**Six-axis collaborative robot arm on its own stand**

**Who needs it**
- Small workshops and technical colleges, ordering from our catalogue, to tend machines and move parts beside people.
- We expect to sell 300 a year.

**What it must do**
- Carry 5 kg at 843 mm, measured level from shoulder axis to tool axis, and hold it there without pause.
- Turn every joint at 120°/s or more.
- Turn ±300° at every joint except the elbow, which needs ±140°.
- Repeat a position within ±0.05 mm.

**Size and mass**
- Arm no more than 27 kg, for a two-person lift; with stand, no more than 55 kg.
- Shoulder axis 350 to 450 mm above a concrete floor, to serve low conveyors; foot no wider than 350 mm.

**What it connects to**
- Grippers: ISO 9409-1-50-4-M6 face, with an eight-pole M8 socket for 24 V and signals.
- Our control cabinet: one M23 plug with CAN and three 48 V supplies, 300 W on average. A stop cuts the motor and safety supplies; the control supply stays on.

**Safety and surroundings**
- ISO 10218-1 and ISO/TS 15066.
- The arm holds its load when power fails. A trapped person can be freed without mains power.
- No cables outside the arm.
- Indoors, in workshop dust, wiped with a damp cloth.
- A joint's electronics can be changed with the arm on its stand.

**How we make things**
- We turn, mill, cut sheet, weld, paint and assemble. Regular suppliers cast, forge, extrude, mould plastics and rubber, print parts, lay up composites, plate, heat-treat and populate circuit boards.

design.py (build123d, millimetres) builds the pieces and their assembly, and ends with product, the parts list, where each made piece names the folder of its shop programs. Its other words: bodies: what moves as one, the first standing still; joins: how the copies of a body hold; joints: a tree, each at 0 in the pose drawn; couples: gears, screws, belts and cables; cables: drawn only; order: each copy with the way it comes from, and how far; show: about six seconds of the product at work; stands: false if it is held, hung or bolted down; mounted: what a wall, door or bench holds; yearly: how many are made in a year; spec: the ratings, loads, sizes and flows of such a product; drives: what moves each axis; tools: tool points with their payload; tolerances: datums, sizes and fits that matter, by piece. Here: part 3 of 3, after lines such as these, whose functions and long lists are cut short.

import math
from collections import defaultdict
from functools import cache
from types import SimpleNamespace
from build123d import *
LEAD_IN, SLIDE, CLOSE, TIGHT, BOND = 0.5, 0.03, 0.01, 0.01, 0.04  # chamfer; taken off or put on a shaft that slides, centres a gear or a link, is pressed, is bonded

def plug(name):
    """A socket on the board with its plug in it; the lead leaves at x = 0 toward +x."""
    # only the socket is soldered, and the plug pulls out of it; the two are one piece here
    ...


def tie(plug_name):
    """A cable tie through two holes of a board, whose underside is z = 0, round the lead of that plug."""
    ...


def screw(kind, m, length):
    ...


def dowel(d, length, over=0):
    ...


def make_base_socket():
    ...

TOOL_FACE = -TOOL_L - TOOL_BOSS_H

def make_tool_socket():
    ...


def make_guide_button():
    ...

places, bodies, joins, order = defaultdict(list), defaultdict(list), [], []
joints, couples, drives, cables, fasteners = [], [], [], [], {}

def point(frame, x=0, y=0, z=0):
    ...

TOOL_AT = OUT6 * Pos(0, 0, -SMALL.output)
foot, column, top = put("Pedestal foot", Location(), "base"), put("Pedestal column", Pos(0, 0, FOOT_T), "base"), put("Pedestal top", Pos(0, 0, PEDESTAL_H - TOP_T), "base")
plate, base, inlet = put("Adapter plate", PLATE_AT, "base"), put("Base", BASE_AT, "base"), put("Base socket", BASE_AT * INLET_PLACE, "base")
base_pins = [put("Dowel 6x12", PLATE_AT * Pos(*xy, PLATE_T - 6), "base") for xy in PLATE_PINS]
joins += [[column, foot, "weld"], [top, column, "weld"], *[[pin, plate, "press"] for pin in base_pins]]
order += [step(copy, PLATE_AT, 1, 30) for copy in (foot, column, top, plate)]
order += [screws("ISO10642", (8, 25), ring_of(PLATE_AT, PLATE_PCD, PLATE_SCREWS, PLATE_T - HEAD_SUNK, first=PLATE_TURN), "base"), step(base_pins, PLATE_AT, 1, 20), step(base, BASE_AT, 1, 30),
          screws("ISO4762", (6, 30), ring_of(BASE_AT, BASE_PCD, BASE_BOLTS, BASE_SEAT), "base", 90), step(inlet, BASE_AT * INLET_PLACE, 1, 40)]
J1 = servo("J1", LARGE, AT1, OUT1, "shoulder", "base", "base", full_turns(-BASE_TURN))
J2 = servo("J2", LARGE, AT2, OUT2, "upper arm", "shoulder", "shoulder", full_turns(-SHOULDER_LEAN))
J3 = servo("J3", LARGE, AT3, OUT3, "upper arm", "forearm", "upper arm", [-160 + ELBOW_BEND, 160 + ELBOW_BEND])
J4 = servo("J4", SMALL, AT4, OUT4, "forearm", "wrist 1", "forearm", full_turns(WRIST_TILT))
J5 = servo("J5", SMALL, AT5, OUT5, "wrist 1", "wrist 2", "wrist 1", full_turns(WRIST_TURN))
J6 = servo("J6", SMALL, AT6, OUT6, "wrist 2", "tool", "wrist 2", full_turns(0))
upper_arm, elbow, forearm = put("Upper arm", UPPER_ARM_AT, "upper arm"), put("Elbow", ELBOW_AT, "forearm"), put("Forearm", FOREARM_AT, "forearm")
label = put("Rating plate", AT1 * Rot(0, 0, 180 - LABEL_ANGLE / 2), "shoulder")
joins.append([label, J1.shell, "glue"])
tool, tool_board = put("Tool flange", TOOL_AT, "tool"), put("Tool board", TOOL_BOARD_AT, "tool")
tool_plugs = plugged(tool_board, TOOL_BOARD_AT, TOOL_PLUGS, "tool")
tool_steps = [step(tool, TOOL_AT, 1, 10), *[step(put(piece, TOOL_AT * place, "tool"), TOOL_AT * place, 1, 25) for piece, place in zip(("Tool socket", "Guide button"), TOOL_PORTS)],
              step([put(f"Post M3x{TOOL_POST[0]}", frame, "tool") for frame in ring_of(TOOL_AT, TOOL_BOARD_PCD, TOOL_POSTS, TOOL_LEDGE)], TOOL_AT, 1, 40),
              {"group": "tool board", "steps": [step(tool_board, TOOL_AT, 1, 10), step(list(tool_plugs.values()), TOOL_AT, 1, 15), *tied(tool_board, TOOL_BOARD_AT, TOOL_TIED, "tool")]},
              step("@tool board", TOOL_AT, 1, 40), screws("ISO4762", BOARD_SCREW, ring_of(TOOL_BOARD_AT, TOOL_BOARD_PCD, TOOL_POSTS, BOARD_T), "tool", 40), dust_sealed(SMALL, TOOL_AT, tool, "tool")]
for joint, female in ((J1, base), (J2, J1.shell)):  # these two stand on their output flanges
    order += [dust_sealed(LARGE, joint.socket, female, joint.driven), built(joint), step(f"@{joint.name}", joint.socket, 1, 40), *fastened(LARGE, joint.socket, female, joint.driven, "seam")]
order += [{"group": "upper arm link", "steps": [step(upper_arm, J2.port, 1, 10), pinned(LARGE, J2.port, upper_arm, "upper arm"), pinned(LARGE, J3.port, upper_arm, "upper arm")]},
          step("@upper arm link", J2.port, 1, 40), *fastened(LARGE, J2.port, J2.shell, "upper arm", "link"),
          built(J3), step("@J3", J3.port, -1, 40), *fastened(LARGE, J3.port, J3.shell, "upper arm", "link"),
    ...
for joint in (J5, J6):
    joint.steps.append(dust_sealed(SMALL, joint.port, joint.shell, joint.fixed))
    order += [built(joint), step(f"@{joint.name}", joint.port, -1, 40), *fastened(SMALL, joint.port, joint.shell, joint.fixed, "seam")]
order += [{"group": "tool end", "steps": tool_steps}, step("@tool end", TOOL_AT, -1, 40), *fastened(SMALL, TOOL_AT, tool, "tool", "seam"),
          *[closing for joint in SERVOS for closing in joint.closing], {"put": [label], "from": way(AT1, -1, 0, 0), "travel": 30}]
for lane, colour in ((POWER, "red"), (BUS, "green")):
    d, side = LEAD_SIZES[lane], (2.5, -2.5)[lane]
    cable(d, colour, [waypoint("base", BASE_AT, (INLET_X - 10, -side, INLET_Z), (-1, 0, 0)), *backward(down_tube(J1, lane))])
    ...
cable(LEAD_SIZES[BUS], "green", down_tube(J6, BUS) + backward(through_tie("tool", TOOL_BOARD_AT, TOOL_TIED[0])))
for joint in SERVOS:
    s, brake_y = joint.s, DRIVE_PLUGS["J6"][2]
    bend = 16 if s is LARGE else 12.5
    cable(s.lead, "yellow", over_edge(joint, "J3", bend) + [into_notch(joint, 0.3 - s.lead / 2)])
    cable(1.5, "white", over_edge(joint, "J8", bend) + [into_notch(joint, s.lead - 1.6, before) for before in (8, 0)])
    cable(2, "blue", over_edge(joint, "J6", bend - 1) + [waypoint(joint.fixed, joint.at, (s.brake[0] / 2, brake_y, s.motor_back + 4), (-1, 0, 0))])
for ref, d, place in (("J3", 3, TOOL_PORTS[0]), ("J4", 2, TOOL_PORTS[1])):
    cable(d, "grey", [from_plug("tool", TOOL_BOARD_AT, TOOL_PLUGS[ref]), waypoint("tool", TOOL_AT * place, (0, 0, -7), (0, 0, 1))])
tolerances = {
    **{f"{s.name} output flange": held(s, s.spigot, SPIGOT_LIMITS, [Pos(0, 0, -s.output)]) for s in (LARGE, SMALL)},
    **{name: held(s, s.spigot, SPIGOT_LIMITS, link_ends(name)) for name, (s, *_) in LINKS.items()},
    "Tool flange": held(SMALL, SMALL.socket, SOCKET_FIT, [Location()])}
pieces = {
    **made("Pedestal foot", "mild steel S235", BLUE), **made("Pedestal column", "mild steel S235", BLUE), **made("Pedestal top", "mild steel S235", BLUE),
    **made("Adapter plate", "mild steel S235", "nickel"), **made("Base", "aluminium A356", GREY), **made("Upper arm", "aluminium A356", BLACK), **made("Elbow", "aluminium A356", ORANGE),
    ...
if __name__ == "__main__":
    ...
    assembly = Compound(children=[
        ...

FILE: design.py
        *[at * plug("Two-pole plug") for at in places["Two-pole plug"]],  # Two-pole plug
        *[at * plug("Sensor plug") for at in places["Sensor plug"]],  # Sensor plug
        *[at * plug("Tool plug") for at in places["Tool plug"]],  # Tool plug
        *[at * tie("Power plug") for at in places["Power lead tie"]],  # Power lead tie
        *[at * tie("Bus plug") for at in places["Thin lead tie"]],  # Thin lead tie
        *[at * make_base_socket() for at in places["Base socket"]],  # Base socket
        *[at * make_tool_socket() for at in places["Tool socket"]],  # Tool socket
        *[at * make_guide_button() for at in places["Guide button"]],  # Guide button
        *[at * dowel(3, 8) for at in places["Dowel 3x8"]],  # Dowel 3x8
        *[at * dowel(3, 20) for at in places["Dowel 3x20"]],  # Dowel 3x20
        *[at * dowel(3, 24) for at in places["Dowel 3x24"]],  # Dowel 3x24
        *[at * dowel(3, 10, TIGHT) for at in places["Dowel 3x10"]],  # Dowel 3x10
        *[at * dowel(3, 12, TIGHT) for at in places["Dowel 3x12"]],  # Dowel 3x12
        *[at * dowel(5, 10, TIGHT) for at in places["Dowel 5x10"]],  # Dowel 5x10
        *[at * dowel(5, 16, TIGHT) for at in places["Dowel 5x16"]],  # Dowel 5x16
        *[at * dowel(6, 12) for at in places["Dowel 6x12"]],  # Dowel 6x12
        *[at * screw("ISO10642", 8, 25) for at in places["Countersunk screw M8x25"]],  # Countersunk screw M8x25
        *[at * screw("ISO4762", 6, 30) for at in places["Cap screw M6x30"]],  # Cap screw M6x30
        *[at * screw("ISO4762", 5, 16) for at in places["Cap screw M5x16"]],  # Cap screw M5x16
        *[at * screw("ISO4762", 3, 10) for at in places["Cap screw M3x10"]],  # Cap screw M3x10
        *[at * screw("ISO4762", 3, 16) for at in places["Cap screw M3x16"]],  # Cap screw M3x16
        *[at * screw("ISO4762", 5, 25) for at in places["Cap screw M5x25"]],  # Cap screw M5x25
        *[at * screw("ISO4762", 4, 30) for at in places["Cap screw M4x30"]],  # Cap screw M4x30
        *[at * screw("ISO7380", 3, 16) for at in places["Button screw M3x16"]],  # Button screw M3x16
        *[at * screw("ISO4026", 2.5, 4) for at in places["Set screw M2.5x4"]],  # Set screw M2.5x4
        *[at * screw("ISO4762", 3, 12) for at in places["Cap screw M3x12"]],  # Cap screw M3x12
        *[at * screw("ISO4762", 2.5, 8) for at in places["Cap screw M2.5x8"]],  # Cap screw M2.5x8
        *[at * screw("ISO4762", 2.5, 12) for at in places["Cap screw M2.5x12"]],  # Cap screw M2.5x12
        *[at * screw("ISO4762", 4, 20) for at in places["Cap screw M4x20"]],  # Cap screw M4x20
        *[at * screw("ISO4762", 4, 12) for at in places["Cap screw M4x12"]],  # Cap screw M4x12
        *[at * screw("ISO4762", 3, 25) for at in places["Cap screw M3x25"]],  # Cap screw M3x25
        *[at * screw("ISO4762", 2.5, 20) for at in places["Cap screw M2.5x20"]],  # Cap screw M2.5x20
        *[at * screw("ISO4762", 3, 5) for at in places["Cap screw M3x5"]],  # Cap screw M3x5
        *[at * screw("ISO10642", 4, 16) for at in places["Countersunk screw M4x16"]],  # Countersunk screw M4x16
        *[at * screw("ISO10642", 3, 12) for at in places["Countersunk screw M3x12"]],  # Countersunk screw M3x12
    ])

product = {
    "name": "Six-axis collaborative robot arm, 5 kg",
    "yearly": 300,
    "pieces": pieces,
    "tolerances": tolerances,
    "bodies": dict(bodies),
    "joins": joins,
    "joints": joints,
    "couples": couples,
    "drives": drives,
    "tools": [{"on": tool, "at": point(TOOL_AT, z=TOOL_FACE), "payload_kg": 5}],
    "cables": cables,
    "order": order,
    "show": [{"move": {"J1": -50, "J2": 70, "J3": 0, "J4": 15, "J5": 5}, "seconds": 1.3},
             {"move": {"J2": 85, "J3": -17, "J4": -17}, "seconds": 0.7},
             {"move": {"J2": 70, "J3": 0, "J4": 15}, "seconds": 0.6},
             {"move": {"J1": 70, "J2": 90, "J3": 35, "J4": 30, "J5": 50, "J6": -160}, "seconds": 1.4},
             {"move": {"J6": 205}, "seconds": 2.1, "steady": True},
             {"move": {"J1": 0, "J2": 0, "J3": 0, "J4": 0, "J5": 0, "J6": 0}, "seconds": 1.8}],
    "stands": False,  # the pedestal's foot is anchored to the floor
    "mounted": [foot],
    "spec": {"grams": 47000, "volts": 48, "watts": 300, "mates": [[tool, "PCD 50"]]},
}
